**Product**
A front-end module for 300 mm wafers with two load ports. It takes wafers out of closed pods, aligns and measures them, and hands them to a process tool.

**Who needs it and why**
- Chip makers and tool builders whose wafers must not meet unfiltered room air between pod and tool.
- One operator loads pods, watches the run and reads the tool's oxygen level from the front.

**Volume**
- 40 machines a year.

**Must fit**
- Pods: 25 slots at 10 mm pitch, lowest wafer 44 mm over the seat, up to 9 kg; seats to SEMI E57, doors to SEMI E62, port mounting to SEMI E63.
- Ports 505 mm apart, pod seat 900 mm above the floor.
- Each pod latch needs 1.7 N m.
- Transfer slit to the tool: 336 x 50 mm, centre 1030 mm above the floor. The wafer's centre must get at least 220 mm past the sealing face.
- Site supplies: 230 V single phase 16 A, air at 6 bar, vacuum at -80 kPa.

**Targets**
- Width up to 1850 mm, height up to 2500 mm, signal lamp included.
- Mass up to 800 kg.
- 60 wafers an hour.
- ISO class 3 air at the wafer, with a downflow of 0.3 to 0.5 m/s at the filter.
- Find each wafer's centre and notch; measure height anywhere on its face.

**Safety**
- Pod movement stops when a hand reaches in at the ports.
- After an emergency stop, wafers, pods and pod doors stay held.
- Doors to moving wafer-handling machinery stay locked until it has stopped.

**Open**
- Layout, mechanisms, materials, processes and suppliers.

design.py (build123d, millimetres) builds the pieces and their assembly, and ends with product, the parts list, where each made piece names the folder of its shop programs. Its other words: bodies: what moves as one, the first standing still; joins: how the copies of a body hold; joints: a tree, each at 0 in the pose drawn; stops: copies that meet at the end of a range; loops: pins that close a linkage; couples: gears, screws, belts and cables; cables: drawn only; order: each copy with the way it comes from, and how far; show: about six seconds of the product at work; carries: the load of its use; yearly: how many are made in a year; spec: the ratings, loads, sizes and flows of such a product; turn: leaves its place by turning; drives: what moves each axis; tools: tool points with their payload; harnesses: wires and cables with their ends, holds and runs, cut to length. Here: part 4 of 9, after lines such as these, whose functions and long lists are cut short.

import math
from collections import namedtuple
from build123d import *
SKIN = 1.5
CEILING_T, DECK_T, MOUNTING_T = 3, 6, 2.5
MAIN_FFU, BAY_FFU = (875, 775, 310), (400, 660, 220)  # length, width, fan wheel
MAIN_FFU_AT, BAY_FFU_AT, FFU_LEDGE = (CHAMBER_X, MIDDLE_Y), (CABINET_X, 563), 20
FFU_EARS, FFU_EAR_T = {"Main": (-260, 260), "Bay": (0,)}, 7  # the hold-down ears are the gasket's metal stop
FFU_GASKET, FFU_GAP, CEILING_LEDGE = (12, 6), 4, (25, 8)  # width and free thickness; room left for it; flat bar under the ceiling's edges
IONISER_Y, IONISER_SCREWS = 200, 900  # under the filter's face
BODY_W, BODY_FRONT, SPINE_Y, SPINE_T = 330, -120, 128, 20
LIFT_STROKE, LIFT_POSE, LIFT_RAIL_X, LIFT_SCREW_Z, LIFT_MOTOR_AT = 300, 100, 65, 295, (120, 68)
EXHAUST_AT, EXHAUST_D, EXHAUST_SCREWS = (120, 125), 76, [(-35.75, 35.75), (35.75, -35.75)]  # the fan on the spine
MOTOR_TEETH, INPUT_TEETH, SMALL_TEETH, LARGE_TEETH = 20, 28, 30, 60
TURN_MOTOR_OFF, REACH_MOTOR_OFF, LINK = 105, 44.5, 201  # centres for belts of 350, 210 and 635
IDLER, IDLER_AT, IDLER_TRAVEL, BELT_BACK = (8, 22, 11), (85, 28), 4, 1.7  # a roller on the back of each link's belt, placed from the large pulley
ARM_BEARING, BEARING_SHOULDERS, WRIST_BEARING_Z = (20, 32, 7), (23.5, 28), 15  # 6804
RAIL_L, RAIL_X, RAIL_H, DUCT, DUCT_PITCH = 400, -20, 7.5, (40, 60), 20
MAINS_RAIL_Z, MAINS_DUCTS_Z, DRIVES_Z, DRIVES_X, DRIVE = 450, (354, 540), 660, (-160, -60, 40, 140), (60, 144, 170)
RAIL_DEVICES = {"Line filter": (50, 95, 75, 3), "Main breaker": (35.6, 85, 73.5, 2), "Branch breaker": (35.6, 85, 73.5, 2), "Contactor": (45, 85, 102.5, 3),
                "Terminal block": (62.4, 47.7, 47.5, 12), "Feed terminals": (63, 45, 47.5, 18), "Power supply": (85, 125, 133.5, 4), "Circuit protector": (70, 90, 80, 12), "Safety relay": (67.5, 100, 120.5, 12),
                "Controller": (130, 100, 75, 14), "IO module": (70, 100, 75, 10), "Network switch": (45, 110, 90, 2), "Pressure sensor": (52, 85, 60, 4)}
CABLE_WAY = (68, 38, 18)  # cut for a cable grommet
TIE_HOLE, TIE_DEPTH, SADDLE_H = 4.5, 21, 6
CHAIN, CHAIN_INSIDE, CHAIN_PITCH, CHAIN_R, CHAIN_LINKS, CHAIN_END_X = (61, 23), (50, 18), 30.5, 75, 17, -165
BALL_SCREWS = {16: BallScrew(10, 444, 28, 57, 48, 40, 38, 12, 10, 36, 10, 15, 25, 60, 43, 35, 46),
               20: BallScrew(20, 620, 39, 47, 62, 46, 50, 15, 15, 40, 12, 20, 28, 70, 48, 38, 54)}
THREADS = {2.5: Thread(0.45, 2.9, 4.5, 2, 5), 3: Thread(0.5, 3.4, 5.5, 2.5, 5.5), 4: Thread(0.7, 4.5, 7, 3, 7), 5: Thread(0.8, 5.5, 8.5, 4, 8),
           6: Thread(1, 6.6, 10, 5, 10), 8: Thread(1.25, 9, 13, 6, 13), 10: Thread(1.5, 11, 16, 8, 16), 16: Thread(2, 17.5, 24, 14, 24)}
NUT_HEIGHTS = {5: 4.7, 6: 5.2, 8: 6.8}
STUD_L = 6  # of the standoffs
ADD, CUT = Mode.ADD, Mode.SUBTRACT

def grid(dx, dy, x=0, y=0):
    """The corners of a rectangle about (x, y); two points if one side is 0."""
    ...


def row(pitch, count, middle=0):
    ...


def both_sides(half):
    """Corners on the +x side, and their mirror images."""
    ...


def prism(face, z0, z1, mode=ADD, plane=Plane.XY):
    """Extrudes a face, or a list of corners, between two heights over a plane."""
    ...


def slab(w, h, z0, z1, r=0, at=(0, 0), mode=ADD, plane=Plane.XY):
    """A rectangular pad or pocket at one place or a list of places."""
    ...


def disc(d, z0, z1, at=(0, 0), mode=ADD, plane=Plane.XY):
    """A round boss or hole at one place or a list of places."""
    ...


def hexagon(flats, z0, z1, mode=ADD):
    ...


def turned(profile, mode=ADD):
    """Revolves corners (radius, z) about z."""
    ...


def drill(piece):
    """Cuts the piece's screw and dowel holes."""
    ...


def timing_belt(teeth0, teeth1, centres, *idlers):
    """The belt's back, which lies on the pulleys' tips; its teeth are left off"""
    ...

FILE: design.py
def make_lift_belt():
    with BuildPart() as part:
        timing_belt(MOTOR_TEETH, MOTOR_TEETH, math.dist(LIFT_MOTOR_AT, (0, SPINE_Y - BALL_SCREWS[16].axis)))
    return part.part


def make_turn_belt():
    with BuildPart() as part:
        timing_belt(INPUT_TEETH, INPUT_TEETH, TURN_MOTOR_OFF)
    return part.part


def make_reach_belt():
    with BuildPart() as part:
        timing_belt(INPUT_TEETH, MOTOR_TEETH, REACH_MOTOR_OFF)
    return part.part


def make_link_belt():
    with BuildPart() as part:
        timing_belt(LARGE_TEETH, SMALL_TEETH, LINK, IDLER_AT)
    return part.part


def make_idler_inner_ring():
    with BuildPart() as part:
        disc(12.5, 0, IDLER[2])
        disc(17, 3.5, IDLER[2] - 3.5)  # its row of balls
        disc(IDLER[0], 0, IDLER[2], mode=CUT)
    return part.part


def make_idler_outer_ring():
    with BuildPart() as part:
        disc(IDLER[1], 0, IDLER[2])
        for z in (0, IDLER[2] - 0.7):
            disc(IDLER[1] + 2.5, z, z + 0.7)  # flanges that guide the belt
        disc(12.56, 0, IDLER[2], mode=CUT)
        disc(17.06, 3.47, IDLER[2] - 3.47, mode=CUT)
    return part.part


def make_arm_bearing_inner_ring():
    with BuildPart() as part:
        disc(23.8, 0, ARM_BEARING[2])
        disc(ARM_BEARING[0], 0, ARM_BEARING[2], mode=CUT)
    return part.part


def make_arm_bearing_outer_ring():
    with BuildPart() as part:
        disc(ARM_BEARING[1], 0, ARM_BEARING[2])
        disc(23.9, 0, ARM_BEARING[2], mode=CUT)
    return part.part


# ---- Pieces: clean air, electrics and air supply

def ffu_filter(length, width, _, ears):
    slab(length, width, FFU_GAP, 70)
    slab(28, 40, 0, FFU_EAR_T, 3, [(x, y) for x in row(length + 22, 2) for y in ears])  # hold-down ears
    slab(length - 2 * FFU_LEDGE, width - 2 * FFU_LEDGE, 0, 70, mode=CUT)
    slab(length - 2 * FFU_LEDGE, width - 2 * FFU_LEDGE, 10, 13)
    slab(2, width - 2 * FFU_LEDGE, 13, 60, 0, [(x, 0) for x in row(50, length // 50 - 1)])  # pleats


def ffu_gasket(length, width, _):
    """Foam tape under the middle of a filter's frame, at its free thickness."""
    tape, t = FFU_GASKET
    slab(length - FFU_LEDGE + tape, width - FFU_LEDGE + tape, 0, t)
    slab(length - FFU_LEDGE - tape, width - FFU_LEDGE - tape, 0, t, mode=CUT)


def ffu_box(length, width, fan):
    slab(length, width, 70, 285)
    disc(0.75 * fan + 40, 285, 300)
    slab(length - 2.4, width - 2.4, 70, 283.8, mode=CUT)
    disc(0.75 * fan, 280, 300, mode=CUT)
    slab(0.75 * fan + 10, 3, 296, 299, 0, [(0, y) for y in row(0.09 * fan, 7)])  # guard
    slab(length - 2, 60, 100, 104)  # the motor's bridge
    disc(90, 104, 150)
    disc(20, 150, 170)
    disc(30, 170, 180)
    slab(50, 110, 285, 300, 0, (length / 2 - 35, 0))  # speed control


def ffu_fan(fan):
    disc(fan, 150.3, 153)
    disc(92, 153, 190)
    with BuildSketch(Plane.XY.offset(153)) as blades:
        with PolarLocations(0.4 * fan, 7):
            Rectangle(0.22 * fan, 2.5, rotation=55)
    extrude(blades.sketch, amount=122)
    turned([(0.36 * fan, 275), (fan / 2, 275), (fan / 2, 277), (0.36 * fan, 277)])
    disc(20.06, 150, 170, mode=CUT)
    disc(30.06, 169.95, 180.05, mode=CUT)


def make_main_filter():
    with BuildPart() as part:
        ffu_filter(*MAIN_FFU, FFU_EARS["Main"])
        drill("Main filter")
    return part.part


def make_main_gasket():
    with BuildPart() as part:
        ffu_gasket(*MAIN_FFU)
    return part.part


def make_main_fan_box():
    with BuildPart() as part:
        ffu_box(*MAIN_FFU)
    return part.part


def make_main_fan():
    with BuildPart() as part:
        ffu_fan(MAIN_FFU[2])
    return part.part


def make_bay_filter():
    with BuildPart() as part:
        ffu_filter(*BAY_FFU, FFU_EARS["Bay"])
        drill("Bay filter")
    return part.part


def make_bay_gasket():
    with BuildPart() as part:
        ffu_gasket(*BAY_FFU)
    return part.part


def make_bay_fan_box():
    with BuildPart() as part:
        ffu_box(*BAY_FFU)
    return part.part


def make_bay_fan():
    with BuildPart() as part:
        ffu_fan(BAY_FFU[2])
    return part.part


def make_ioniser_bar():
    with BuildPart() as part:
        slab(IONISER_SCREWS + 16, 24, 0, 3, 3)
        slab(800, 28, 3, 60, 3)
        disc(10, 60, 68, [(x, 0) for x in row(80, 10)])
        slab(7, 4.6, 0, 3, 2.2, grid(IONISER_SCREWS, 0), CUT)
        drill("Ioniser bar")
    return part.part


def make_din_rail():
    with BuildPart() as part:
        prism(both_sides([(13.5, 0), (13.5, RAIL_H - 1), (17.5, RAIL_H - 1), (17.5, RAIL_H), (12.5, RAIL_H), (12.5, 1)]), -RAIL_L / 2, RAIL_L / 2, plane=Plane.YZ)
        drill("DIN rail")
    return part.part


def make_cable_duct():
    half, h = DUCT[0] / 2, DUCT[1]
    with BuildPart() as part:
        prism(both_sides([(half, 0), (half, h), (6, h), (6, h - SKIN), (half - SKIN, h - SKIN), (half - SKIN, SKIN)]), -RAIL_L / 2, RAIL_L / 2, plane=Plane.YZ)
        slab(DUCT_PITCH - 5, DUCT[0], 8, h, 0, [(x, 0) for x in row(DUCT_PITCH, RAIL_L // DUCT_PITCH - 1)], CUT)
        drill("Cable duct")
    return part.part


def grommet(groove):
    w, h, r = CABLE_WAY
    slab(w + 6, h + 6, 0, 2, r + 3)
    slab(w, h, -groove, 0, r)
    slab(w + 1.6, h + 1.6, -groove - 2, -groove, r + 0.8)
    slab(w - 5, h - 5, -groove - 2, 2, r - 2.5, mode=CUT)


def make_wall_grommet():
    with BuildPart() as part:
        grommet(SKIN)
    return part.part


def make_cable_grommet():
    with BuildPart() as part:
        grommet(CEILING_T)
    return part.part


def make_tie_saddle():
    with BuildPart() as part:
        slab(22, 22, 0, 1.5, 2)
        slab(8, 12, 1.5, SADDLE_H)
        slab(8, 6, 1.5, SADDLE_H - 1.5, mode=CUT)
    return part.part


def make_earth_stud():
    with BuildPart() as part:
        turned([(0, 0), (6, 0), (6, 5), (2.5, 5), (2.5, 15), (0, 15)])
        hexagon(8, 6.2, 6.2 + NUT_HEIGHTS[5])
    return part.part


def make_distributor():
    with BuildPart() as part:
        slab(50, 80, 0, 24, 2)
        disc(6, 28, 40, [(x, 12) for x in row(11, 4)], CUT, Plane.XZ)  # air and vacuum to each port
        disc(6, -40, -28, grid(22, 0, y=12), CUT, Plane.XZ)  # inlets
        slab(30, 12, 1, 24, 1, [(39, y) for y in row(15, 3)])  # valves of the two chucks and the fork
        disc(4, 16, 24, [(40, y) for y in row(15, 3)], CUT)
        drill("Distributor")
    return part.part


def rail_device(piece):
    """A housing that clips on a top-hat rail, whose top lies on z = 0, with a row of terminals above and below."""
    w, h, depth, ways = RAIL_DEVICES[piece]
    slab(w, h, -5, 0.65 * depth)
    slab(w, min(45, h - 24), 0.65 * depth, depth - 5)
    prism(both_sides([(17, -5), (17, -1), (17.5, -1), (17.5, 0)]), -w / 2, w / 2, CUT, Plane.YZ)
    disc(4, 0.65 * depth - 5, 0.65 * depth, [(x, y) for x in row(w / ways, ways) for y in row(h - 12, 2)], CUT)


def make_main_breaker():
    with BuildPart() as part:
        rail_device("Main breaker")
    return part.part


def make_branch_breaker():
    with BuildPart() as part:
        rail_device("Branch breaker")
    return part.part


def make_contactor():
    with BuildPart() as part:
        rail_device("Contactor")
    return part.part


def make_line_filter():
    with BuildPart() as part:
        rail_device("Line filter")
    return part.part


def make_terminal_block():
    with BuildPart() as part:
        rail_device("Terminal block")
    return part.part


def make_feed_terminals():
    with BuildPart() as part:
        rail_device("Feed terminals")
    return part.part


def make_power_supply():
    with BuildPart() as part:
        rail_device("Power supply")
    return part.part


def make_circuit_protector():
    with BuildPart() as part:
        rail_device("Circuit protector")
    return part.part


def make_safety_relay():
    with BuildPart() as part:
        rail_device("Safety relay")
    return part.part


def make_controller():
    with BuildPart() as part:
        rail_device("Controller")
    return part.part


def make_io_module():
    with BuildPart() as part:
        rail_device("IO module")
    return part.part


def make_network_switch():
    with BuildPart() as part:
        rail_device("Network switch")
    return part.part


def make_pressure_sensor():
    with BuildPart() as part:
        rail_device("Pressure sensor")
    return part.part


def make_servo_drive():
    w, h, depth = DRIVE
    with BuildPart() as part:
        slab(w, h + 24, 0, 4)
        slab(w, h, 4, depth)
        slab(w, 3, 8, 51, 0, [(0, y) for y in row(8, 14)], CUT)  # heat sink
        slab(36, 16, depth - 1, depth, 0, (0, 52), CUT)  # display
        drill("Servo drive")
    return part.part


def make_computer():
    with BuildPart() as part:
        slab(300, 200, 0, 3, 4)
        slab(260, 220, 3, 90, 4)
        slab(8, 220, 78, 90, 0, [(x, 0) for x in row(16, 15)], CUT)
        drill("Computer")
    return part.part


def make_air_service_unit():
    with BuildPart() as part:
        slab(60, 40, 0, 56, 3)
        disc(36, 20, 95, (0, 32), plane=Plane.XZ)  # filter bowl
        disc(30, -60, -20, (0, 32), plane=Plane.XZ)  # regulator
        disc(38, 56, 73)  # gauge
        slab(40, 40, 12, 52, 3, (-48, 0))  # shut-off valve and its lockable knob
        disc(26, -42, -20, (-50, 32), plane=Plane.XZ)
        disc(6, 18, 30, (0, 32), CUT, Plane.YZ)
        disc(8, -68, -54, (0, 32), CUT, Plane.YZ)
        drill("Air service unit")
    return part.part


def make_dump_valve():
    with BuildPart() as part:
        slab(94, 40, 0, 3, 3)
        slab(60, 40, 3, 56, 3)
        slab(22, 36, 14, 44, 2, (0, 37))  # solenoid
        disc(16, 20, 55, (0, 32), plane=Plane.XZ)  # silencer
        drill("Dump valve")
    return part.part


def make_cabinet_fan():
    with BuildPart() as part:
        slab(204, 204, 0, 8, 6)
        slab(176, 176, -40, 0, 3)
        disc(150, -110, -40)
        slab(160, 7, 3, 8, 0, [(0, y) for y in row(15, 11)], CUT)
        prism(both_sides([(88, -8), (89.1, -SKIN)]), -60, 60, plane=Plane.XZ)  # catches
    return part.part


def make_exhaust_fan():
    # It draws more air from the robot's body than the sinking column pushes aside
    with BuildPart() as part:
        slab(80, 80, 0, 50, 4)
        disc(EXHAUST_D, 0, 38, mode=CUT)
        disc(36, 2, 38)
        slab(56, 5, 47, 50, 0, [(0, y) for y in row(9, 7)], CUT)
        drill("Exhaust fan")
    return part.part


def make_isolator_handle():
    with BuildPart() as part:
        slab(64, 64, 0, 8, 5)
        disc(46, 8, 16)
        slab(12, 54, 16, 34, 4)
        disc(22, -18, 0)
    return part.part


def make_isolator_switch():
    with BuildPart() as part:
        slab(52, 58, -62, 0, 3)
        disc(22, -19, 0, mode=CUT)
    return part.part


def make_mains_gland():
    with BuildPart() as part:
        hexagon(30, 0, 6)
        turned([(6, -10), (12.5, -10), (12.5, 6), (14, 6), (14, 28, 5), (6, 28)])
        disc(12, 0, 6, mode=CUT)
    return part.part


def make_gland_nut():
    with BuildPart() as part:
        hexagon(32, -6, 0)
        disc(25, -6, 0, mode=CUT)
    return part.part


def make_bulkhead_union():
    with BuildPart() as part:
        hexagon(19, 0, 6)
        disc(16, -26, 12)
        disc(6, -26, 12, mode=CUT)
    return part.part


def make_union_nut():
    with BuildPart() as part:
        hexagon(19, -5, 0)
        disc(16, -5, 0, mode=CUT)
    return part.part


# ---- Pieces: screws, dowels and standoffs

def shank(d, length):
    tip = min(0.12 * d, 0.6)
    return [(0, -length), (d / 2 - tip, -length), (d / 2, tip - length)]


def cap_screw(d, length):
    with BuildPart() as part:
        turned(shank(d, length) + [(d / 2, 0), (THREADS[d].head / 2, 0), (THREADS[d].head / 2, d), (0, d)])
        hexagon(THREADS[d].key, 0.45 * d, d, CUT)
    return part.part


def button_screw(d, length):
    with BuildPart() as part:
        turned(shank(d, length) + [(d / 2, 0), (0.95 * d, 0), (0.95 * d, 0.1 * d), (0.75 * d, 0.35 * d), (0.4 * d, 0.55 * d), (0, 0.55 * d)])
        hexagon(0.62 * d, 0.2 * d, d, CUT)
    return part.part


def countersunk_screw(d, length):
    with BuildPart() as part:
        turned(shank(d, length) + [(d / 2, -0.62 * d), (1.12 * d, 0), (0, 0)])
        hexagon(0.62 * d, -0.44 * d, 0, CUT)
    return part.part


def set_screw(d, length):
    with BuildPart() as part:
        turned(shank(d, length) + [(d / 2, 0), (0, 0)])
        hexagon(d / 2, -d / 2, 0, CUT)
    return part.part


def dowel(d, length):
    with BuildPart() as part:
        disc(d, 0, length)
        chamfer(part.edges().filter_by(GeomType.CIRCLE), d / 10)
    return part.part


def standoff(d, length):
    with BuildPart() as part:
        hexagon(THREADS[d].flats, 0, length)
        disc(d, -STUD_L, 0)
        drill(f"Standoff M{d}x{length}")
    return part.part


def make_button_screw_m3x6():
    return button_screw(3, 6)


def make_button_screw_m3x8():
    return button_screw(3, 8)


def make_button_screw_m4x6():
    return button_screw(4, 6)


def make_button_screw_m4x8():
    return button_screw(4, 8)


def make_button_screw_m4x10():
    return button_screw(4, 10)


def make_button_screw_m4x12():
    return button_screw(4, 12)


def make_button_screw_m5x10():
    return button_screw(5, 10)


def make_button_screw_m5x12():
    return button_screw(5, 12)


def make_button_screw_m5x20():
    return button_screw(5, 20)


def make_cap_screw_m2_5x10():
    return cap_screw(2.5, 10)


def make_cap_screw_m2_5x16():
    return cap_screw(2.5, 16)


def make_cap_screw_m3x10():
    return cap_screw(3, 10)


def make_cap_screw_m3x12():
    return cap_screw(3, 12)


def make_cap_screw_m3x16():
    return cap_screw(3, 16)


def make_cap_screw_m3x20():
    return cap_screw(3, 20)


def make_cap_screw_m3x25():
    return cap_screw(3, 25)


def make_cap_screw_m3x55():
    return cap_screw(3, 55)


def make_cap_screw_m4x10():
    return cap_screw(4, 10)


def make_cap_screw_m4x12():
    return cap_screw(4, 12)


def make_cap_screw_m4x16():
    return cap_screw(4, 16)


def make_cap_screw_m4x25():
    return cap_screw(4, 25)


def make_cap_screw_m4x30():
    return cap_screw(4, 30)


def make_cap_screw_m4x60():
    return cap_screw(4, 60)


def make_cap_screw_m5x12():
    return cap_screw(5, 12)


def make_cap_screw_m5x16():
    return cap_screw(5, 16)


def make_cap_screw_m5x20():
    return cap_screw(5, 20)


def make_cap_screw_m5x25():
    return cap_screw(5, 25)


def make_cap_screw_m5x40():
    return cap_screw(5, 40)


def make_cap_screw_m6x12():
    return cap_screw(6, 12)


def make_cap_screw_m6x16():
    return cap_screw(6, 16)


def make_cap_screw_m6x20():
    return cap_screw(6, 20)


def make_cap_screw_m6x25():
    return cap_screw(6, 25)


def make_cap_screw_m6x30():
    return cap_screw(6, 30)


def make_cap_screw_m6x45():
    return cap_screw(6, 45)


def make_cap_screw_m6x50():
    return cap_screw(6, 50)


def make_cap_screw_m6x60():
    return cap_screw(6, 60)


def make_cap_screw_m8x20():
    return cap_screw(8, 20)


def make_cap_screw_m8x25():
    return cap_screw(8, 25)


def make_cap_screw_m8x30():
    return cap_screw(8, 30)


def make_countersunk_screw_m3x8():
    return countersunk_screw(3, 8)


def make_countersunk_screw_m3x10():
    return countersunk_screw(3, 10)


def make_countersunk_screw_m4x8():
    return countersunk_screw(4, 8)


def make_countersunk_screw_m4x12():
    return countersunk_screw(4, 12)


def make_countersunk_screw_m4x16():
    return countersunk_screw(4, 16)


def make_countersunk_screw_m4x20():
    return countersunk_screw(4, 20)


def make_dowel_3x10():
    return dowel(3, 10)


def make_dowel_6x20():
    return dowel(6, 20)


def make_dowel_6x24():
    return dowel(6, 24)


def make_dowel_2_5x16():
    return dowel(2.5, 16)


def make_dowel_6x12():
    return dowel(6, 12)


def make_set_screw_m4x8():
    return set_screw(4, 8)


def make_set_screw_m8x16():
    return set_screw(8, 16)


def make_standoff_m3x10():
    return standoff(3, 10)


def make_standoff_m3x25():
    return standoff(3, 25)


def make_standoff_m4x40():
    return standoff(4, 40)


def make_standoff_m4x50():
    return standoff(4, 50)


def make_standoff_m4x65():
    return standoff(4, 65)


def make_standoff_m5x10():
    return standoff(5, 10)


def make_standoff_m4x62():
    return standoff(4, 62)


def make_vacuum_plug():
    return set_screw(3, 4)


# ---- Materials, finishes and bought units
STEEL, SHEET, GALVANISED = "mild steel S235", "steel DC01", "galvanised steel DX51D"
INOX, TURNING_INOX = "stainless steel 304", "stainless steel 303"
ALU, STRONG_ALU, SHEET_ALU, PROFILE_ALU, TOOLING_PLATE = "aluminium 6061-T6", "aluminium 7075-T6", "aluminium 5052-H32", "aluminium 6063-T6", "aluminium tooling plate"
WHITE, CREAM, CREAM_PAINT, ANODISED, BLACK_ANODISED = "#e4e6e5 paint", "#e2dfd4 plastic", "#e2dfd4 paint", "aluminium", "#1e1f22 anodised"
CASTOR = "low swivel machine castor 66 x 40, steel wheel, stem M16, 300 kg"
HINGE = "concealed-leaf butt hinge 78, five knuckles, stainless"
HANDLE = "recessed quarter-turn handle latch 50 x 103 with detent, snap-in"
LATCH = "flush quarter-turn latch 23 x 48 with detent, snap-in"
SCREEN_UNIT = "panel touch monitor 15 inch, cut-out 356 x 277, 24 V 25 W"
PENDANT = "teach pendant socket, 22 mm hole, 12 pins, with dust cap"
ANALYSER = "zirconia oxygen analyser with pump and flow meter, 230 V 40 W"
TOWER = "light tower 42 mm, 4 segments and buzzer, on a pole and wall bracket, LED 24 V"
SWING_CLAMP = "swing clamp air cylinder, bore 16, 90 degrees and 4 mm, with reed switches and push-in fittings"
DOCK_CYLINDER = "free-mount air cylinder 20 x 75 with rubber cushions, reed switches and dual (meter-in and meter-out) speed controllers, 188 N at 6 bar"
RETRACT_CYLINDER = "free-mount air cylinder 20 x 50 with rubber cushions, reed switches and dual (meter-in and meter-out) speed controllers, 188 N at 6 bar"
BALL_SCREW_16 = "ball screw and nut 16 x 10, thread 444 long, 10.8 kN"
BALL_SCREW_20 = "ball screw and nut 20 x 20, thread 620 long, 11.1 kN"
SERVO_100 = "AC servo motor 40 flange, 0.1 kW, 0.32 N m, 3000 rpm, absolute encoder"
SERVO_100_BRAKE = SERVO_100 + ", brake 0.32 N m"
SERVO_400 = "AC servo motor 60 flange, 0.4 kW, 1.27 N m, 3000 rpm, absolute encoder"
SERVO_400_BRAKE = SERVO_400 + ", brake 1.3 N m"
SCREW_STEPPER = "lead screw stepper motor NEMA 11 with encoder, Tr5 x 2, 60 long, block nut, 24 V 0.7 A"
KEY_STEPPER = "lead screw stepper motor NEMA 17, 0.45 N m, with encoder, Tr8 x 2, 60 long, bronze block nut, 280 N at 14 mm/s, 24 V 1.2 A"
SPIN_STEPPER = "hollow-shaft stepper motor NEMA 17, 0.4 N m, with encoder and vacuum rotary union, 24 V 1.2 A"
ROTARY_ELBOW = "miniature rotary elbow M5 with thread lock, hexagon socket 2.5 in the stem's bore, barb for 4 x 2.5 hose, for vacuum"
IDLER_UNIT = "smooth flanged belt idler 8 x 22 x 11 on balls, sealed and greased for life"
REDUCER_20 = "hollow-shaft strain wave reducer, size 20, ratio 50, 25 N m, with cable sleeve 18"
REDUCER_17 = "hollow-shaft strain wave reducer, size 17, ratio 50, 16 N m, with cable sleeve 16"
LINEAR_MOTOR = "flat linear motor 40 N, 120 N peak, track 240 long, with linear encoder"
SPINDLE = "direct-drive torque motor 80, 1 N m, 300 rpm, with bearing, encoder and vacuum rotary union"
MAIN_FFU_UNIT = "fan filter unit 875 x 775, H14, 1000 m3/h, EC motor 230 V 160 W"
BAY_FFU_UNIT = "fan filter unit 400 x 660, H14, 360 m3/h, EC motor 230 V 80 W"

PIECES = {
    "Frame post": {"folder": "frame_post", "material": STEEL, "finish": WHITE},
    "Long rail": {"folder": "long_rail", "material": STEEL, "finish": WHITE},
    "Slit rail": {"folder": "slit_rail", "material": STEEL, "finish": WHITE},
    "Track bearer": {"folder": "track_bearer", "material": STEEL, "finish": WHITE},
    "Short rail": {"folder": "short_rail", "material": STEEL, "finish": WHITE},
    "Cross rail": {"folder": "cross_rail", "material": STEEL, "finish": WHITE},
    "Mullion": {"folder": "mullion", "material": STEEL, "finish": WHITE},
    "Bay post": {"folder": "bay_post", "material": STEEL, "finish": WHITE},
    "Long ledge": {"folder": "long_ledge", "material": STEEL, "finish": WHITE},
    "Short ledge": {"folder": "short_ledge", "material": STEEL, "finish": WHITE},
    "Left jamb": {"folder": "left_jamb", "material": STEEL, "finish": WHITE},
    "Middle jamb": {"folder": "middle_jamb", "material": STEEL, "finish": WHITE},
    "Right jamb": {"folder": "right_jamb", "material": STEEL, "finish": WHITE},
    "Hinge post": {"folder": "hinge_post", "material": STEEL, "finish": WHITE},
    "Bulkhead": {"folder": "bulkhead", "material": STEEL, "finish": WHITE},
    "Foot pad": {"folder": "foot_pad", "material": STEEL, "finish": WHITE},
    "Castor plate": {"folder": "castor_plate", "material": STEEL, "finish": WHITE},
    "Levelling foot": {"bought": "low bolt-down levelling foot M16 x 66 with thin lock nut, stainless base 120 with two anchor holes, 1200 kg", "material": INOX, "finish": "stainless steel", "grams": 900},
    "Castor": {"bought": CASTOR, "material": "steel", "finish": "zinc steel", "grams": 1300},
    "Header panel": {"folder": "header_panel", "material": SHEET, "finish": WHITE},
    "Screen hood": {"folder": "screen_hood", "material": SHEET, "finish": WHITE},
    "Lintel panel": {"folder": "lintel_panel", "material": SHEET, "finish": WHITE},
    "Right skin": {"folder": "right_skin", "material": SHEET, "finish": WHITE},
    "Left skin": {"folder": "left_skin", "material": SHEET, "finish": WHITE},
    "Chamber rear skin": {"folder": "chamber_rear_skin", "material": SHEET, "finish": WHITE},
    "Cabinet rear skin": {"folder": "cabinet_rear_skin", "material": SHEET, "finish": WHITE},
    "Slit flange": {"folder": "slit_flange", "material": ALU, "finish": ANODISED},
    "Roof": {"folder": "roof", "material": SHEET, "finish": WHITE},
    "Partition": {"folder": "partition", "material": SHEET, "finish": WHITE},
    "Ceiling plate": {"folder": "ceiling_plate", "material": SHEET, "finish": WHITE},
    "Front floor": {"folder": "front_floor", "material": INOX, "finish": "stainless steel"},
    "Rear floor": {"folder": "rear_floor", "material": INOX, "finish": "stainless steel"},
    "Cabinet floor": {"folder": "cabinet_floor", "material": SHEET, "finish": WHITE},
    "Bay deck": {"folder": "bay_deck", "material": ALU, "finish": ANODISED},
    "Control plate": {"folder": "control_plate", "material": INOX, "finish": "stainless steel"},
    "Bay liner": {"folder": "bay_liner", "material": INOX, "finish": "stainless steel"},
    "Power plate": {"folder": "power_plate", "material": GALVANISED, "finish": "zinc steel"},
    "Upper door": {"folder": "upper_door", "material": SHEET, "finish": WHITE},
    "Lower door": {"folder": "lower_door", "material": SHEET, "finish": WHITE},
    "Service door": {"folder": "service_door", "material": SHEET, "finish": WHITE},
    "Service window": {"folder": "service_window", "material": "acrylic", "finish": "clear"},
    "Window tape": {"bought": "double-sided acrylic foam glazing tape 19 x 1.1", "material": "foam", "finish": "grey plastic", "grams": 29},
    "Bay door": {"folder": "bay_door", "material": SHEET, "finish": WHITE},
    "Latch keeper": {"folder": "latch_keeper", "material": SHEET, "finish": WHITE},
    "Hinge frame leaf": {"bought": HINGE, "material": INOX, "finish": "stainless steel", "grams": 95},
    "Hinge door leaf": {"bought": HINGE, "material": INOX, "finish": "stainless steel", "grams": 60},
    "Handle case": {"bought": HANDLE, "material": "PA6-GF30", "finish": "black plastic", "grams": 70},
    "Handle cam": {"bought": HANDLE, "material": "zinc", "finish": "black paint", "grams": 45},
    "Handle tongue": {"bought": "latch tongue 62 x 16 x 3", "material": "steel", "finish": "zinc steel", "grams": 25},
    "Latch case": {"bought": LATCH, "material": "zinc", "finish": "dark grey paint", "grams": 45},
    "Latch cam": {"bought": LATCH, "material": "zinc", "finish": "chrome", "grams": 14},
    "Latch tongue": {"bought": "latch tongue 31 x 16 x 3", "material": "steel", "finish": "zinc steel", "grams": 14},
    "Door switch": {"bought": "coded magnetic safety switch 36 x 18 x 20, 2 NC, 24 V", "material": "PBT-GF30", "finish": "dark grey plastic", "grams": 40},
    "Door magnet": {"bought": "coded actuator for a magnetic safety switch", "material": "PBT-GF30", "finish": "dark grey plastic", "grams": 20},
    "Guard lock": {"bought": "guard-locking safety switch 35 x 35 x 140, locked by spring, released by solenoid 24 V 5 W, holds 1400 N, 2 NC, M12 socket, with manual release", "material": "PBT-GF30", "finish": "dark grey plastic", "grams": 300},
    "Lock tongue": {"bought": "angled actuator tongue for a guard-locking safety switch", "material": "steel", "finish": "stainless steel", "grams": 45},
    "Screen case": {"bought": SCREEN_UNIT, "material": "aluminium", "finish": "black plastic", "grams": 3600},
    "Screen glass": {"bought": SCREEN_UNIT, "material": "glass", "finish": "#2b323c plastic", "grams": 400},
    "Button plate": {"folder": "button_plate", "material": INOX, "finish": "stainless steel"},
    "Stop button": {"bought": "emergency stop button 22 mm, 30 mm head, twist release", "material": "PA6", "finish": "#b3202a plastic", "grams": 27},
    "Stop shroud": {"bought": "guard ring 50 for a 22 mm emergency stop button", "material": "PC", "finish": "clear", "grams": 14},
    "Reset button": {"bought": "industrial push button 22 mm, momentary, raised, lit 24 V", "material": "PA6", "finish": "#0f8a5c plastic", "grams": 20},
    "Selector switch": {"bought": "panel selector switch 22 mm, 2 positions, maintained", "material": "PA6", "finish": "black plastic", "grams": 24},
    "Contact block": {"bought": "ring nut M22 with two contact blocks, 24 V 4 A", "material": "PA6", "finish": "dark grey plastic", "grams": 32},
    "Pendant socket": {"bought": PENDANT, "material": "PA6", "finish": "black plastic", "grams": 25},
    "Pendant socket cap": {"bought": PENDANT, "material": "rubber", "finish": "#c3c51f plastic", "grams": 4},
    "Panel nut": {"bought": "panel nut M22 x 1", "material": "brass", "finish": "nickel", "grams": 9},
    "Keyboard backing": {"folder": "keyboard_backing", "material": SHEET, "finish": WHITE},
    "Keyboard bracket": {"folder": "keyboard_bracket", "material": STEEL, "finish": WHITE},
    "Keyboard arm": {"folder": "keyboard_arm", "material": ALU, "finish": BLACK_ANODISED},
    "Keyboard tray": {"folder": "keyboard_tray", "material": INOX, "finish": "stainless steel"},
    "Keyboard": {"bought": "stainless panel keyboard with trackball, 65 keys, face 336 x 92, rear flange tapped M4, USB", "material": INOX, "finish": "stainless steel", "grams": 1100},
    "Door grommet": {"bought": "oval rubber grommet 44 x 16", "material": "rubber", "finish": "black rubber", "grams": 5},
    "Analyser bracket": {"folder": "analyser_bracket", "material": SHEET, "finish": "black paint"},
    "Analyser collar": {"folder": "analyser_collar", "material": SHEET, "finish": "black paint"},
    "Oxygen analyser": {"bought": ANALYSER, "material": "steel", "finish": "#1b1c20 paint", "grams": 3800},
    "Analyser display": {"bought": ANALYSER, "material": "glass", "finish": "#8794aa plastic", "grams": 30},
    "Analyser flow meter": {"bought": ANALYSER, "material": "acrylic", "finish": "grey plastic", "grams": 60},
    "Analyser trim": {"bought": ANALYSER, "material": "aluminium", "finish": "aluminium", "grams": 50},
    "Tower backing": {"folder": "tower_backing", "material": SHEET, "finish": WHITE},
    "Tower bracket": {"bought": TOWER, "material": "aluminium", "finish": "#a9a9a6 paint", "grams": 190},
    "Tower pole": {"bought": TOWER, "material": "aluminium", "finish": "#d9d9d6 paint", "grams": 110},
    "Tower base": {"bought": TOWER, "material": "ABS", "finish": "#e2e2df plastic", "grams": 120},
    "Blue tier": {"bought": TOWER, "material": "PC", "finish": "#1674b8 plastic", "grams": 40},
    "Green tier": {"bought": TOWER, "material": "PC", "finish": "#17813a plastic", "grams": 40},
    "Amber tier": {"bought": TOWER, "material": "PC", "finish": "#d9820f plastic", "grams": 40},
    "Red tier": {"bought": TOWER, "material": "PC", "finish": "#9c1620 plastic", "grams": 40},
    "Tower buzzer": {"bought": TOWER, "material": "ABS", "finish": "#e2e2df plastic", "grams": 50},
    "Guard front upright": {"folder": "guard_front_upright", "material": PROFILE_ALU, "finish": "#9aa0a3 anodised"},
    "Guard rear upright": {"folder": "guard_rear_upright", "material": PROFILE_ALU, "finish": ANODISED},
    "Guard rail": {"folder": "guard_rail", "material": PROFILE_ALU, "finish": ANODISED},
    "Profile cap": {"bought": "end cap for a 30 x 30 profile", "material": "PA6", "finish": "black plastic", "grams": 3},
    "Corner bracket": {"bought": "corner bracket 40 x 40 x 20 for a 30 x 30 profile", "material": "aluminium", "finish": "aluminium", "grams": 22},
    "Area sensor": {"bought": "reflective light curtain bar 320 high, range 1100, 24 V", "material": "aluminium", "finish": "dark grey paint", "grams": 380},
    "Port plate": {"folder": "port_plate", "material": ALU, "finish": "#5f7686 anodised"},
    "Port ledge": {"folder": "port_ledge", "material": STEEL, "finish": WHITE},
    "Beam sensor": {"bought": "flat through-beam sensor 22 x 11 x 4, PNP 24 V", "material": "PBT-GF30", "finish": "black plastic", "grams": 4},
    "Port fascia": {"folder": "port_fascia", "material": "ABS", "finish": CREAM},
    "Lamp panel": {"folder": "lamp_panel", "material": "acrylic", "finish": "black plastic"},
    "Yellow lens": {"folder": "lamp_lens", "material": "acrylic", "finish": "#c9c62c plastic"},
    "Green lens": {"folder": "lamp_lens", "material": "acrylic", "finish": "#1c7a45 plastic"},
    "Blue lens": {"folder": "lamp_lens", "material": "acrylic", "finish": "#1f4f9e plastic"},
    "Amber lens": {"folder": "lamp_lens", "material": "acrylic", "finish": "#d98e35 plastic"},
    "Red lens": {"folder": "lamp_lens", "material": "acrylic", "finish": "#a82d30 plastic"},
    "Lamp board": {"folder": "lamp_board", "material": "FR4", "finish": "green"},
    "Port board": {"folder": "port_board", "material": "FR4", "finish": "green"},
    "Stage cover": {"folder": "stage_cover", "material": "ABS", "finish": CREAM},
    "Stage window": {"folder": "stage_window", "material": "acrylic", "finish": "#39414a plastic"},
    "Slot filler": {"folder": "slot_filler", "material": SHEET_ALU, "finish": CREAM_PAINT},
    "Stage pan": {"folder": "stage_pan", "material": SHEET_ALU, "finish": CREAM_PAINT},
    "Access button": {"bought": "rectangular lit push button 26 x 12, 24 V", "material": "PC", "finish": "grey plastic", "grams": 8},
    "Leg cover": {"folder": "leg_cover", "material": SHEET_ALU, "finish": CREAM_PAINT},
    "Handoff sensor": {"bought": "optical handoff sensor, SEMI E84, 8 bit, 24 V, on bonding tape", "material": "PC", "finish": "black plastic", "grams": 70},
    "Port shelf": {"folder": "port_shelf", "material": ALU, "finish": ANODISED},
    "Shelf gusset": {"folder": "shelf_gusset", "material": ALU, "finish": ANODISED},
    "Dock riser": {"folder": "dock_riser", "material": ALU, "finish": BLACK_ANODISED},
    "Dock shutter": {"folder": "dock_shutter", "material": "acrylic", "finish": "black plastic"},
    "Dock plate": {"folder": "dock_plate", "material": ALU, "finish": "#ccd2d2 anodised"},
    "Pod pin": {"folder": "pod_pin", "material": TURNING_INOX, "finish": "#75655c stainless steel"},
    "Pod plunger": {"bought": "plunger switch M10, 2 mm travel, 24 V", "material": "acetal (POM)", "finish": "white plastic", "grams": 8},
    "Clamp cylinder": {"bought": SWING_CLAMP, "material": "aluminium", "finish": "aluminium", "grams": 110},
    "Clamp rod": {"bought": SWING_CLAMP, "material": "steel", "finish": "bright steel", "grams": 20},
    "Clamp bolt": {"folder": "clamp_bolt", "material": TURNING_INOX, "finish": "blackened steel"},
    "Tag reader": {"bought": "RFID reader for pod tags, 134 kHz, 24 V", "material": "ABS", "finish": "light grey plastic", "grams": 120},
    "Pod sensor": {"bought": "miniature through-beam sensor, receiver, range 1 m, on a swivel foot M4, PNP 24 V", "material": "PBT-GF30", "finish": "black plastic", "grams": 8},
    "Pod emitter": {"bought": "miniature through-beam sensor, emitter, range 1 m, on a swivel foot M4, 24 V", "material": "PBT-GF30", "finish": "black plastic", "grams": 8},
    "Obstacle sensor": {"bought": "miniature side-view through-beam sensor, receiver, range 1 m, on a post M4, light-on PNP 100 mA, 24 V 15 mA", "material": "PBT-GF30", "finish": "black plastic", "grams": 9},
    "Obstacle emitter": {"bought": "miniature side-view through-beam sensor, emitter, range 1 m, on a post M4, 24 V", "material": "PBT-GF30", "finish": "black plastic", "grams": 9},
    "Valve manifold": {"bought": "manifold with three 10 mm double-solenoid 5/3 valves, exhaust centre, each on a double pilot check block with manual release, a vacuum valve and a vacuum switch, 24 V 0.4 W, 4 mm push-in ports", "material": "aluminium", "finish": "light grey plastic", "grams": 390},
    "Dock cylinder": {"bought": DOCK_CYLINDER, "material": "aluminium", "finish": "aluminium", "grams": 260},
    "Dock rod": {"bought": DOCK_CYLINDER, "material": "steel", "finish": "bright steel", "grams": 75},
    "Retract cylinder": {"bought": RETRACT_CYLINDER, "material": "aluminium", "finish": "aluminium", "grams": 210},
    "Retract rod": {"bought": RETRACT_CYLINDER, "material": "steel", "finish": "bright steel", "grams": 60},
    "Door lift cheek": {"folder": "door_lift_cheek", "material": ALU, "finish": ANODISED},
    "Door lift table": {"folder": "door_lift_table", "material": ALU, "finish": ANODISED},
    "Door motor bracket": {"folder": "door_motor_bracket", "material": ALU, "finish": ANODISED},
    "Door slide": {"folder": "door_slide", "material": ALU, "finish": ANODISED},
    "Door arm": {"folder": "door_arm", "material": ALU, "finish": ANODISED},
    "Port door": {"folder": "port_door", "material": ALU, "finish": "#a9aba7 anodised"},
    "Stop post": {"folder": "stop_post", "material": ALU, "finish": ANODISED},
    "Stop screw": {"bought": "stop screw M6 x 30 with hardened tip, hexagon socket and lock nut", "material": "steel", "finish": "blackened steel", "grams": 8},
    "Pin nut": {"bought": "ISO7040 M8", "finish": "stainless steel"},
    "Door sensor window": {"folder": "door_sensor_window", "material": "acrylic", "finish": "white plastic"},
    "Door pin": {"folder": "door_pin", "material": TURNING_INOX, "finish": "stainless steel"},
    "Suction cup": {"bought": "flat vacuum cup 40, silicone, bore 12", "material": "silicone", "finish": "#c9c9c4 plastic", "grams": 4},
    "Push-in elbow": {"bought": "push-in elbow M5, 4 mm hose", "material": "brass", "finish": "nickel", "grams": 5},
    "Latch key": {"folder": "latch_key", "material": "stainless steel 17-4PH", "finish": "#6d6a63 stainless steel"},
    "Key bush": {"bought": "flanged polymer bush 6 x 8 x 10", "material": "acetal (POM)", "finish": "white plastic", "grams": 1},
    "Key lever": {"folder": "key_lever", "material": TURNING_INOX, "finish": "stainless steel"},
    "Lever pin": {"bought": "ISO2338 4x16"},
    "Key yoke": {"folder": "key_yoke", "material": INOX, "finish": "stainless steel"},
    "Key motor bracket": {"folder": "key_motor_bracket", "material": ALU, "finish": ANODISED},
    "Door cover": {"folder": "door_cover", "material": SHEET_ALU, "finish": ANODISED},
    "Door sensor": {"bought": "flat diffuse sensor 22 x 11 x 6, PNP 24 V", "material": "PBT-GF30", "finish": "black plastic", "grams": 5},
    "Mapping sensor": {"bought": "reflective laser wafer mapping sensor, class 1, 24 V", "material": "aluminium", "finish": "black paint", "grams": 60},
    "Track bed": {"folder": "track_bed", "material": TOOLING_PLATE, "finish": "aluminium"},
    "Track motor plate": {"folder": "track_motor_plate", "material": ALU, "finish": ANODISED},
    "Track saddle": {"folder": "track_saddle", "material": ALU, "finish": ANODISED},
    "Track stop": {"folder": "track_stop", "material": ALU, "finish": ANODISED},
    "Left track cover": {"folder": "left_track_cover", "material": INOX, "finish": "stainless steel"},
    "Right track cover": {"folder": "right_track_cover", "material": INOX, "finish": "stainless steel"},
    "Cover strap": {"folder": "cover_strap", "material": INOX, "finish": "stainless steel"},
    "Grease tube": {"bought": "grease nipple on an extension tube 8 x 86, M6", "material": "steel", "finish": "stainless steel", "grams": 28},
    "Track nut bracket": {"folder": "track_nut_bracket", "material": ALU, "finish": ANODISED},
    "Robot carriage": {"folder": "robot_carriage", "material": ALU, "finish": ANODISED},
    "Robot spine": {"folder": "robot_spine", "material": TOOLING_PLATE, "finish": "aluminium"},
    "Twist bracket": {"folder": "twist_bracket", "material": SHEET_ALU, "finish": ANODISED},
    "Chain bracket": {"folder": "chain_bracket", "material": INOX, "finish": "stainless steel"},
    "Robot top": {"folder": "robot_top", "material": ALU, "finish": BLACK_ANODISED},
    "Robot cover": {"folder": "robot_cover", "material": INOX, "finish": "stainless steel"},
    "Lift motor bridge": {"folder": "lift_motor_bridge", "material": ALU, "finish": ANODISED},
    "Lift cheek": {"folder": "lift_cheek", "material": ALU, "finish": ANODISED},
    "Lift shelf": {"folder": "lift_shelf", "material": ALU, "finish": ANODISED},
    "Turn motor plate": {"folder": "turn_motor_plate", "material": ALU, "finish": ANODISED},
    "Turn pulley": {"folder": "turn_pulley", "material": ALU, "finish": ANODISED},
    "Reach pulley": {"folder": "reach_pulley", "material": ALU, "finish": ANODISED},
    "Column foot": {"folder": "column_foot", "material": ALU, "finish": ANODISED},
    "Robot column": {"folder": "robot_column", "material": ALU, "finish": ANODISED},
    "Column cap": {"folder": "column_cap", "material": ALU, "finish": BLACK_ANODISED},
    "Reach motor plate": {"folder": "reach_motor_plate", "material": ALU, "finish": ANODISED},
    "Shoulder pulley": {"folder": "shoulder_pulley", "material": ALU, "finish": ANODISED},
    "Shoulder hub": {"folder": "shoulder_hub", "material": ALU, "finish": ANODISED},
    "Upper arm": {"folder": "upper_arm", "material": ALU, "finish": ANODISED},
    "Upper arm cover": {"folder": "upper_arm_cover", "material": SHEET_ALU, "finish": ANODISED},
    "Upper arm stud": {"folder": "upper_arm_stud", "material": TURNING_INOX, "finish": "stainless steel"},
    "Elbow post": {"folder": "elbow_post", "material": ALU, "finish": ANODISED},
    "Elbow spindle": {"folder": "elbow_spindle", "material": STRONG_ALU, "finish": ANODISED},
    "Forearm": {"folder": "forearm", "material": ALU, "finish": ANODISED},
    "Forearm cover": {"folder": "forearm_cover", "material": SHEET_ALU, "finish": ANODISED},
    "Forearm stud": {"folder": "forearm_stud", "material": TURNING_INOX, "finish": "stainless steel"},
    "Wrist spacer": {"folder": "wrist_spacer", "material": ALU, "finish": "aluminium"},
    "Wrist sleeve": {"folder": "wrist_sleeve", "material": STRONG_ALU, "finish": "aluminium"},
    "Elbow sleeve": {"folder": "elbow_sleeve", "material": STRONG_ALU, "finish": "aluminium"},
    "Joint seal": {"bought": "ORING 4x2", "material": "rubber FKM"},
    "Wrist spindle": {"folder": "wrist_spindle", "material": STRONG_ALU, "finish": ANODISED},
    "Wrist block": {"folder": "wrist_block", "material": ALU, "finish": BLACK_ANODISED},
    "Wafer fork": {"folder": "wafer_fork", "material": STRONG_ALU, "finish": ANODISED},
    "Spindle seal": {"bought": "ORING 5x1", "material": "rubber FKM"},
    "Pad ring": {"bought": "ORING 12x1", "material": "rubber FKM"},
    "Vacuum plug": {"bought": "ISO4026 M3x4, thread sealant", "finish": "stainless steel"},
    "Rotary elbow body": {"bought": ROTARY_ELBOW, "material": "brass", "finish": "nickel", "grams": 5},

    "Rotary elbow stem": {"bought": ROTARY_ELBOW, "material": "brass", "finish": "nickel", "grams": 3},
    "Fork foil": {"folder": "fork_foil", "material": SHEET_ALU, "finish": "aluminium"},
    "Fork clamp": {"folder": "fork_clamp", "material": INOX, "finish": "stainless steel"},
    "Vacuum pad": {"folder": "vacuum_pad", "material": "PEEK", "finish": "#b39b72 plastic"},
    "Wafer rest": {"folder": "wafer_rest", "material": "PEEK", "finish": "#b39b72 plastic"},
    "Wafer": {"bought": "silicon wafer 300 x 0.775", "material": "crystal silicon", "finish": "#5a6270 plastic", "grams": 128, "prop": True},
    "Aligner base": {"folder": "aligner_base", "material": ALU, "finish": BLACK_ANODISED},
    "Aligner frame": {"folder": "aligner_frame", "material": ALU, "finish": ANODISED},
    "Aligner slide": {"folder": "aligner_slide", "material": ALU, "finish": ANODISED},
    "Guide rod": {"bought": "hardened ground shaft 8 h6 x 90", "material": "hardened shaft steel", "finish": "bright steel", "grams": 35},
    "Ball bush": {"bought": "linear ball bush 8 x 15 x 45", "material": "bearing steel", "finish": "bright steel", "grams": 31},
    "Spin motor bridge": {"folder": "spin_motor_bridge", "material": ALU, "finish": ANODISED},
    "Spin motor case": {"bought": SPIN_STEPPER, "material": "steel", "finish": "black paint", "grams": 340},
    "Spin motor shaft": {"bought": SPIN_STEPPER, "material": "steel", "finish": "bright steel", "grams": 60},
    "Aligner chuck": {"folder": "aligner_chuck", "material": "PEEK ESD", "finish": "black plastic"},
    "Aligner case": {"folder": "aligner_case", "material": SHEET_ALU, "finish": "black paint"},
    "Aligner lid": {"folder": "aligner_lid", "material": SHEET_ALU, "finish": "black paint"},
    "Edge sensor post": {"folder": "edge_sensor_post", "material": ALU, "finish": BLACK_ANODISED},
    "Edge sensor": {"bought": "through-beam line sensor, 28 mm field, LED and lens, 24 V", "material": "aluminium", "finish": "black paint", "grams": 300},
    "Aligner board": {"folder": "aligner_board", "material": "FR4", "finish": "green"},
    "Isolator": {"bought": "rubber vibration mount 40 x 25, M6 stud and M6 thread, 25 kg", "material": "rubber", "finish": "black rubber", "grams": 70},
    "Granite base": {"folder": "granite_base", "material": "granite", "finish": "#3b3c3e granite"},
    "Granite bridge": {"folder": "granite_bridge", "material": "granite", "finish": "#3b3c3e granite"},
    "Granite insert": {"folder": "granite_insert", "material": TURNING_INOX, "finish": "stainless steel"},
    "Scan plate": {"folder": "scan_plate", "material": TOOLING_PLATE, "finish": "aluminium"},
    "Scan carriage": {"folder": "scan_carriage", "material": ALU, "finish": BLACK_ANODISED},
    "Scan magnet track": {"bought": LINEAR_MOTOR, "material": "steel", "finish": "nickel", "grams": 850},
    "Scan coil": {"bought": LINEAR_MOTOR, "material": "copper", "finish": "black plastic", "grams": 350},
    "Spindle case": {"bought": SPINDLE, "material": "aluminium", "finish": "black paint", "grams": 1100},
    "Spindle rotor": {"bought": SPINDLE, "material": "steel", "finish": "bright steel", "grams": 500},
    "Measuring chuck": {"folder": "measuring_chuck", "material": ALU, "finish": BLACK_ANODISED},
    "Head plate": {"folder": "head_plate", "material": ALU, "finish": BLACK_ANODISED},
    "Camera arm": {"folder": "camera_arm", "material": ALU, "finish": ANODISED},
    "Sensor head": {"bought": "chromatic confocal sensor head, 30 mm working distance, in its clamp", "material": "aluminium", "finish": "#2f7fc4 paint", "grams": 420},
    "Camera": {"bought": "area camera with telecentric lens and spot light, GigE, 24 V", "material": "aluminium", "finish": "black paint", "grams": 380},
    "Yoke rail": {"bought": "profile rail miniature 12, 80 long", "material": "bearing steel", "finish": "bright steel", "grams": 52},
    "Retract rail": {"bought": "profile rail 15, 120 long", "material": "bearing steel", "finish": "bright steel", "grams": 174},
    "Short guide rail": {"bought": "profile rail 15, 160 long", "material": "bearing steel", "finish": "bright steel", "grams": 232},
    "Scan rail": {"bought": "profile rail 15, 230 long", "material": "bearing steel", "finish": "bright steel", "grams": 334},
    "Lift rail": {"bought": "profile rail 15, 460 long", "material": "bearing steel", "finish": "bright steel", "grams": 667},
    "Door lift rail": {"bought": "profile rail 20, 470 long", "material": "bearing steel", "finish": "bright steel", "grams": 1039},
    "Track rail": {"bought": "profile rail 20, 770 long", "material": "bearing steel", "finish": "bright steel", "grams": 1702},
    "Guide block 12": {"bought": "profile rail carriage miniature 12, long, 3.72 kN", "material": "bearing steel", "finish": "grey steel", "grams": 54},
    "Guide block 15": {"bought": "profile rail carriage 15, standard, 11.4 kN", "material": "bearing steel", "finish": "grey steel", "grams": 180},
    "Guide block 20": {"bought": "profile rail carriage 20, standard, 17.8 kN", "material": "bearing steel", "finish": "grey steel", "grams": 300},
    "Bumper": {"bought": "urethane end stop 16 x 12, 95 Shore A, on a steel stud M5", "material": "steel", "finish": "black rubber", "grams": 9},
    "Long stop block": {"folder": "long_stop_block", "material": ALU, "finish": ANODISED},
    "Wide stop block": {"folder": "wide_stop_block", "material": ALU, "finish": ANODISED},
    "Shock absorber": {"bought": "hydraulic shock absorber M20 x 1.5 with lock nut, stroke 12.5, 41 J", "material": "steel", "finish": "blackened steel", "grams": 150},
    "Ball screw 16": {"bought": BALL_SCREW_16, "material": "bearing steel", "finish": "bright steel", "grams": 690},
    "Ball nut 16": {"bought": BALL_SCREW_16, "material": "bearing steel", "finish": "grey steel", "grams": 241},
    "Ball screw 20": {"bought": BALL_SCREW_20, "material": "bearing steel", "finish": "bright steel", "grams": 1490},
    "Ball nut 20": {"bought": BALL_SCREW_20, "material": "bearing steel", "finish": "grey steel", "grams": 382},
    "Fixed support 16": {"bought": "fixed screw support BK12, paired angular contact bearings and lock nut", "material": "steel", "finish": "blackened steel", "grams": 361},
    "Fixed bearing 16": {"bought": "fixed screw support BK12, paired angular contact bearings and lock nut", "material": "bearing steel", "finish": "bright steel", "grams": 39},
    "Free support 16": {"bought": "free screw support BF12, deep groove bearing", "material": "steel", "finish": "blackened steel", "grams": 270},
    "Free bearing 16": {"bought": "free screw support BF12, deep groove bearing", "material": "bearing steel", "finish": "bright steel", "grams": 20},
    "Fixed support 20": {"bought": "fixed screw support BK15, paired angular contact bearings and lock nut", "material": "steel", "finish": "blackened steel", "grams": 508},
    "Fixed bearing 20": {"bought": "fixed screw support BK15, paired angular contact bearings and lock nut", "material": "bearing steel", "finish": "bright steel", "grams": 55},
    "Free support 20": {"bought": "free screw support BF15, deep groove bearing", "material": "steel", "finish": "blackened steel", "grams": 336},
    "Free bearing 20": {"bought": "free screw support BF15, deep groove bearing", "material": "bearing steel", "finish": "bright steel", "grams": 31},
    "Door lift coupling": {"bought": "bellows coupling 2 N m, 25 x 32, clamping hubs 10 and 8", "material": "aluminium", "finish": "aluminium", "grams": 30},
    "Track coupling": {"bought": "bellows coupling 4.5 N m, 32 x 40, clamping hubs 12 and 14", "material": "aluminium", "finish": "aluminium", "grams": 58},
    "Door lift motor case": {"bought": SERVO_100_BRAKE, "material": "aluminium", "finish": "black paint", "grams": 640},
    "Door lift motor shaft": {"bought": SERVO_100_BRAKE, "material": "steel", "finish": "bright steel", "grams": 60},
    "Arm motor case": {"bought": SERVO_100, "material": "aluminium", "finish": "black paint", "grams": 435},
    "Arm motor shaft": {"bought": SERVO_100, "material": "steel", "finish": "bright steel", "grams": 46},
    "Track motor case": {"bought": SERVO_400, "material": "aluminium", "finish": "black paint", "grams": 1131},
    "Track motor shaft": {"bought": SERVO_400, "material": "steel", "finish": "bright steel", "grams": 169},
    "Lift motor case": {"bought": SERVO_400_BRAKE, "material": "aluminium", "finish": "black paint", "grams": 1357},
    "Lift motor shaft": {"bought": SERVO_400_BRAKE, "material": "steel", "finish": "bright steel", "grams": 203},
    "Stepper case": {"bought": SCREW_STEPPER, "material": "steel", "finish": "black paint", "grams": 120},
    "Stepper screw": {"bought": SCREW_STEPPER, "material": INOX, "finish": "bright steel", "grams": 28},
    "Stepper nut": {"bought": SCREW_STEPPER, "material": "acetal (POM)", "finish": "black plastic", "grams": 7},
    "Key motor case": {"bought": KEY_STEPPER, "material": "steel", "finish": "black paint", "grams": 260},
    "Key motor screw": {"bought": KEY_STEPPER, "material": INOX, "finish": "bright steel", "grams": 85},
    "Key motor nut": {"bought": KEY_STEPPER, "material": "phosphor bronze", "finish": "brass", "grams": 45},
    "Turn reducer housing": {"bought": REDUCER_20, "material": "alloy steel", "finish": "grey steel", "grams": 938},
    "Turn reducer output": {"bought": REDUCER_20, "material": "bearing steel", "finish": "bright steel", "grams": 276},
    "Turn reducer input": {"bought": REDUCER_20, "material": "alloy steel", "finish": "bright steel", "grams": 120},
    "Reach reducer housing": {"bought": REDUCER_17, "material": "alloy steel", "finish": "grey steel", "grams": 680},
    "Reach reducer output": {"bought": REDUCER_17, "material": "bearing steel", "finish": "bright steel", "grams": 200},
    "Reach reducer input": {"bought": REDUCER_17, "material": "alloy steel", "finish": "bright steel", "grams": 120},
    "Arm motor pulley": {"bought": "timing pulley 5M, 20 teeth, clamping hub 8", "material": "aluminium", "finish": "aluminium", "grams": 32},
    "Turn motor pulley": {"bought": "timing pulley 5M, 28 teeth, clamping hub 8", "material": "aluminium", "finish": "aluminium", "grams": 60},
    "Lift screw pulley": {"bought": "timing pulley 5M, 20 teeth, clamping hub 10", "material": "aluminium", "finish": "aluminium", "grams": 30},
    "Lift motor pulley": {"bought": "timing pulley 5M, 20 teeth, clamping hub 14", "material": "aluminium", "finish": "aluminium", "grams": 26},
    "Lift belt": {"bought": "timing belt 5M, 9 wide, endless, 350 long", "material": "rubber", "finish": "black rubber", "grams": 13, "flexible": True},
    "Turn belt": {"bought": "timing belt 5M, 9 wide, endless, 350 long", "material": "rubber", "finish": "black rubber", "grams": 12, "flexible": True},
    "Reach belt": {"bought": "timing belt 5M, 9 wide, endless, 210 long", "material": "rubber", "finish": "black rubber", "grams": 8, "flexible": True},
    "Link belt": {"bought": "timing belt 5M, 9 wide, endless, 635 long", "material": "rubber", "finish": "black rubber", "grams": 23, "flexible": True},
    "Idler inner ring": {"bought": IDLER_UNIT, "material": "bearing steel", "finish": "bright steel", "grams": 6},
    "Idler outer ring": {"bought": IDLER_UNIT, "material": "bearing steel", "finish": "bright steel", "grams": 12},
    "Arm bearing inner ring": {"bought": "BEARING 6804"},
    "Arm bearing outer ring": {"bought": "BEARING 6804"},
    "Main filter": {"bought": MAIN_FFU_UNIT, "material": "aluminium frame, PTFE medium", "finish": "white", "grams": 8000},
    "Main gasket": {"bought": "self-adhesive closed-cell EPDM foam tape 12 x 6, 3.3 m", "material": "foam", "finish": "black rubber", "grams": 30},
    "Bay gasket": {"bought": "self-adhesive closed-cell EPDM foam tape 12 x 6, 2.1 m", "material": "foam", "finish": "black rubber", "grams": 19},
    "Main fan box": {"bought": MAIN_FFU_UNIT, "material": "galvanised steel sheet", "finish": "zinc steel", "grams": 15500},
    "Main fan": {"bought": MAIN_FFU_UNIT, "material": "aluminium", "finish": "black", "grams": 3080},
    "Bay filter": {"bought": BAY_FFU_UNIT, "material": "aluminium frame, PTFE medium", "finish": "white", "grams": 3700},
    "Bay fan box": {"bought": BAY_FFU_UNIT, "material": "galvanised steel sheet", "finish": "zinc steel", "grams": 7800},
    "Bay fan": {"bought": BAY_FFU_UNIT, "material": "aluminium", "finish": "black", "grams": 1400},
    "Ioniser bar": {"bought": "ioniser bar 800 long on its mounting strip, 24 V 12 W", "material": "ABS", "finish": "light grey plastic", "grams": 750},
    "DIN rail": {"bought": "top-hat rail 35 x 7.5, 400 long", "material": "steel", "finish": "zinc steel", "grams": 145},
    "Cable duct": {"bought": "open slotted cable duct 40 x 60 with retaining fingers, 400 long", "material": "PVC", "finish": "grey plastic", "grams": 90},
    "Tie saddle": {"bought": "bonded saddle 22 x 22 for cable ties to 5", "material": "PA6", "finish": "white plastic", "grams": 1.3},
    "Energy chain": {"bought": f"cleanroom energy chain, inside 18 x 50, radius 75, {CHAIN_LINKS} links and the fixed end bracket", "material": "PA6", "finish": "black plastic", "grams": 258},
    "Chain end": {"bought": "moving end bracket for an energy chain, inside 18 x 50", "material": "PA6", "finish": "black plastic", "grams": 12},
    "Jamb bush": {"bought": "snap bush for an 8 hole in a wall of 3, bore 6.4", "material": "PA6", "finish": "white plastic", "grams": 0.2},
    "Spine bush": {"bought": "rubber cable bush for a 60 hole in a wall of 20, bore 52", "material": "rubber EPDM", "finish": "black rubber", "grams": 21},
    "Wall grommet": {"bought": "oval rubber grommet 68 x 38 for sheet 1.5", "material": "rubber EPDM", "finish": "black rubber", "grams": 5},
    "Cable grommet": {"bought": "oval rubber grommet 68 x 38 for sheet to 3", "material": "rubber EPDM", "finish": "black rubber", "grams": 6},
    "Earth stud": {"bought": "earthing weld stud M5 with contact collar and toothed nut", "material": "steel", "finish": "zinc steel", "grams": 7},
    "Distributor": {"bought": "two-channel distributor for air and vacuum with three vacuum valves 24 V 0.4 W and their switches, push-in ports", "material": "aluminium", "finish": "aluminium", "grams": 310},
    "Main breaker": {"bought": "circuit breaker 2-pole C16 230 V", "material": "PA6", "finish": "light grey plastic", "grams": 136},
    "Branch breaker": {"bought": "circuit breaker 2-pole C6 230 V", "material": "PA6", "finish": "light grey plastic", "grams": 136},
    "Contactor": {"bought": "safety contactor 45 wide, 3 poles 25 A with mirror contact, coil 24 V DC", "material": "PA6", "finish": "dark grey plastic", "grams": 254},
    "Line filter": {"bought": "rail mains filter 230 V 16 A", "material": "steel", "finish": "zinc steel", "grams": 450},
    "Terminal block": {"bought": "twelve rail terminals 2.5 mm2 24 A, with bridges and earth terminals", "material": "PA6", "finish": "grey plastic", "grams": 105},
    "Feed terminals": {"bought": "eighteen rail terminals 1.5 mm2 17 A, 3.5 wide", "material": "PA6", "finish": "grey plastic", "grams": 70},
    "Power supply": {"bought": "rail power supply 24 V 20 A 480 W", "material": "aluminium", "finish": "aluminium", "grams": 1039},
    "Safety relay": {"bought": "configurable safety relay 24 V, eight two-channel inputs, four safe outputs with timers and four doubled force-guided contacts 6 A", "material": "PA6", "finish": "yellow plastic", "grams": 420},
    "Circuit protector": {"bought": "electronic circuit breaker 24 V, twelve channels set to 2 or 5 A, with 0 V terminals", "material": "PA6", "finish": "grey plastic", "grams": 210},
    "Controller": {"bought": "PLC CPU with two bus ports, 14 in, 10 out, 130 wide, 24 V", "material": "PC-ABS", "finish": "dark grey plastic", "grams": 520},
    "IO module": {"bought": "PLC input and output module, 16 in, 16 out, analogue and RS-485 ports, 70 wide, 24 V", "material": "PC-ABS", "finish": "dark grey plastic", "grams": 310},
    "Network switch": {"bought": "rail Ethernet switch, 6 ports with PoE, 24 V", "material": "aluminium", "finish": "dark grey paint", "grams": 350},
    "Pressure sensor": {"bought": "rail differential pressure sensor 0 to 25 Pa, 24 V", "material": "ABS", "finish": "light grey plastic", "grams": 120},
    "Servo drive": {"bought": "two-axis servo drive 2 x 0.4 kW, 230 V, 2 x 2.8 A, 60 x 168 x 170, timed safe stop 1, safe torque off, dynamic brake", "material": "PC-ABS", "finish": "dark grey plastic", "grams": 1400},
    "Computer": {"bought": "fanless industrial computer 260 x 220 x 90, 24 V 90 W", "material": "aluminium", "finish": "dark grey paint", "grams": 4200},
    "Air service unit": {"bought": "air service unit G1/4, lockable venting shut-off valve, filter-regulator and gauge, 800 L/min", "material": "aluminium", "finish": "light grey plastic", "grams": 400},
    "Dump valve": {"bought": "soft-start and dump valve G1/4, 3/2, vents without current, solenoid 24 V 2 W, with silencer", "material": "aluminium", "finish": "light grey plastic", "grams": 330},
    "Cabinet fan": {"bought": "filter fan 204 x 204, snap-in, 105 m3/h, 230 V 19 W", "material": "ABS", "finish": "light grey plastic", "grams": 1300},
    "Exhaust fan": {"bought": "axial fan 80 x 80 x 38 with outlet filter and grille, 60 m3/h through the filter, 24 V 7 W", "material": "PBT-GF30", "finish": "black plastic", "grams": 210},
    "Isolator handle": {"bought": "lockable red and yellow handle 64 x 64 for a main switch, 22 mm hole", "material": "PA6", "finish": "red plastic", "grams": 50},
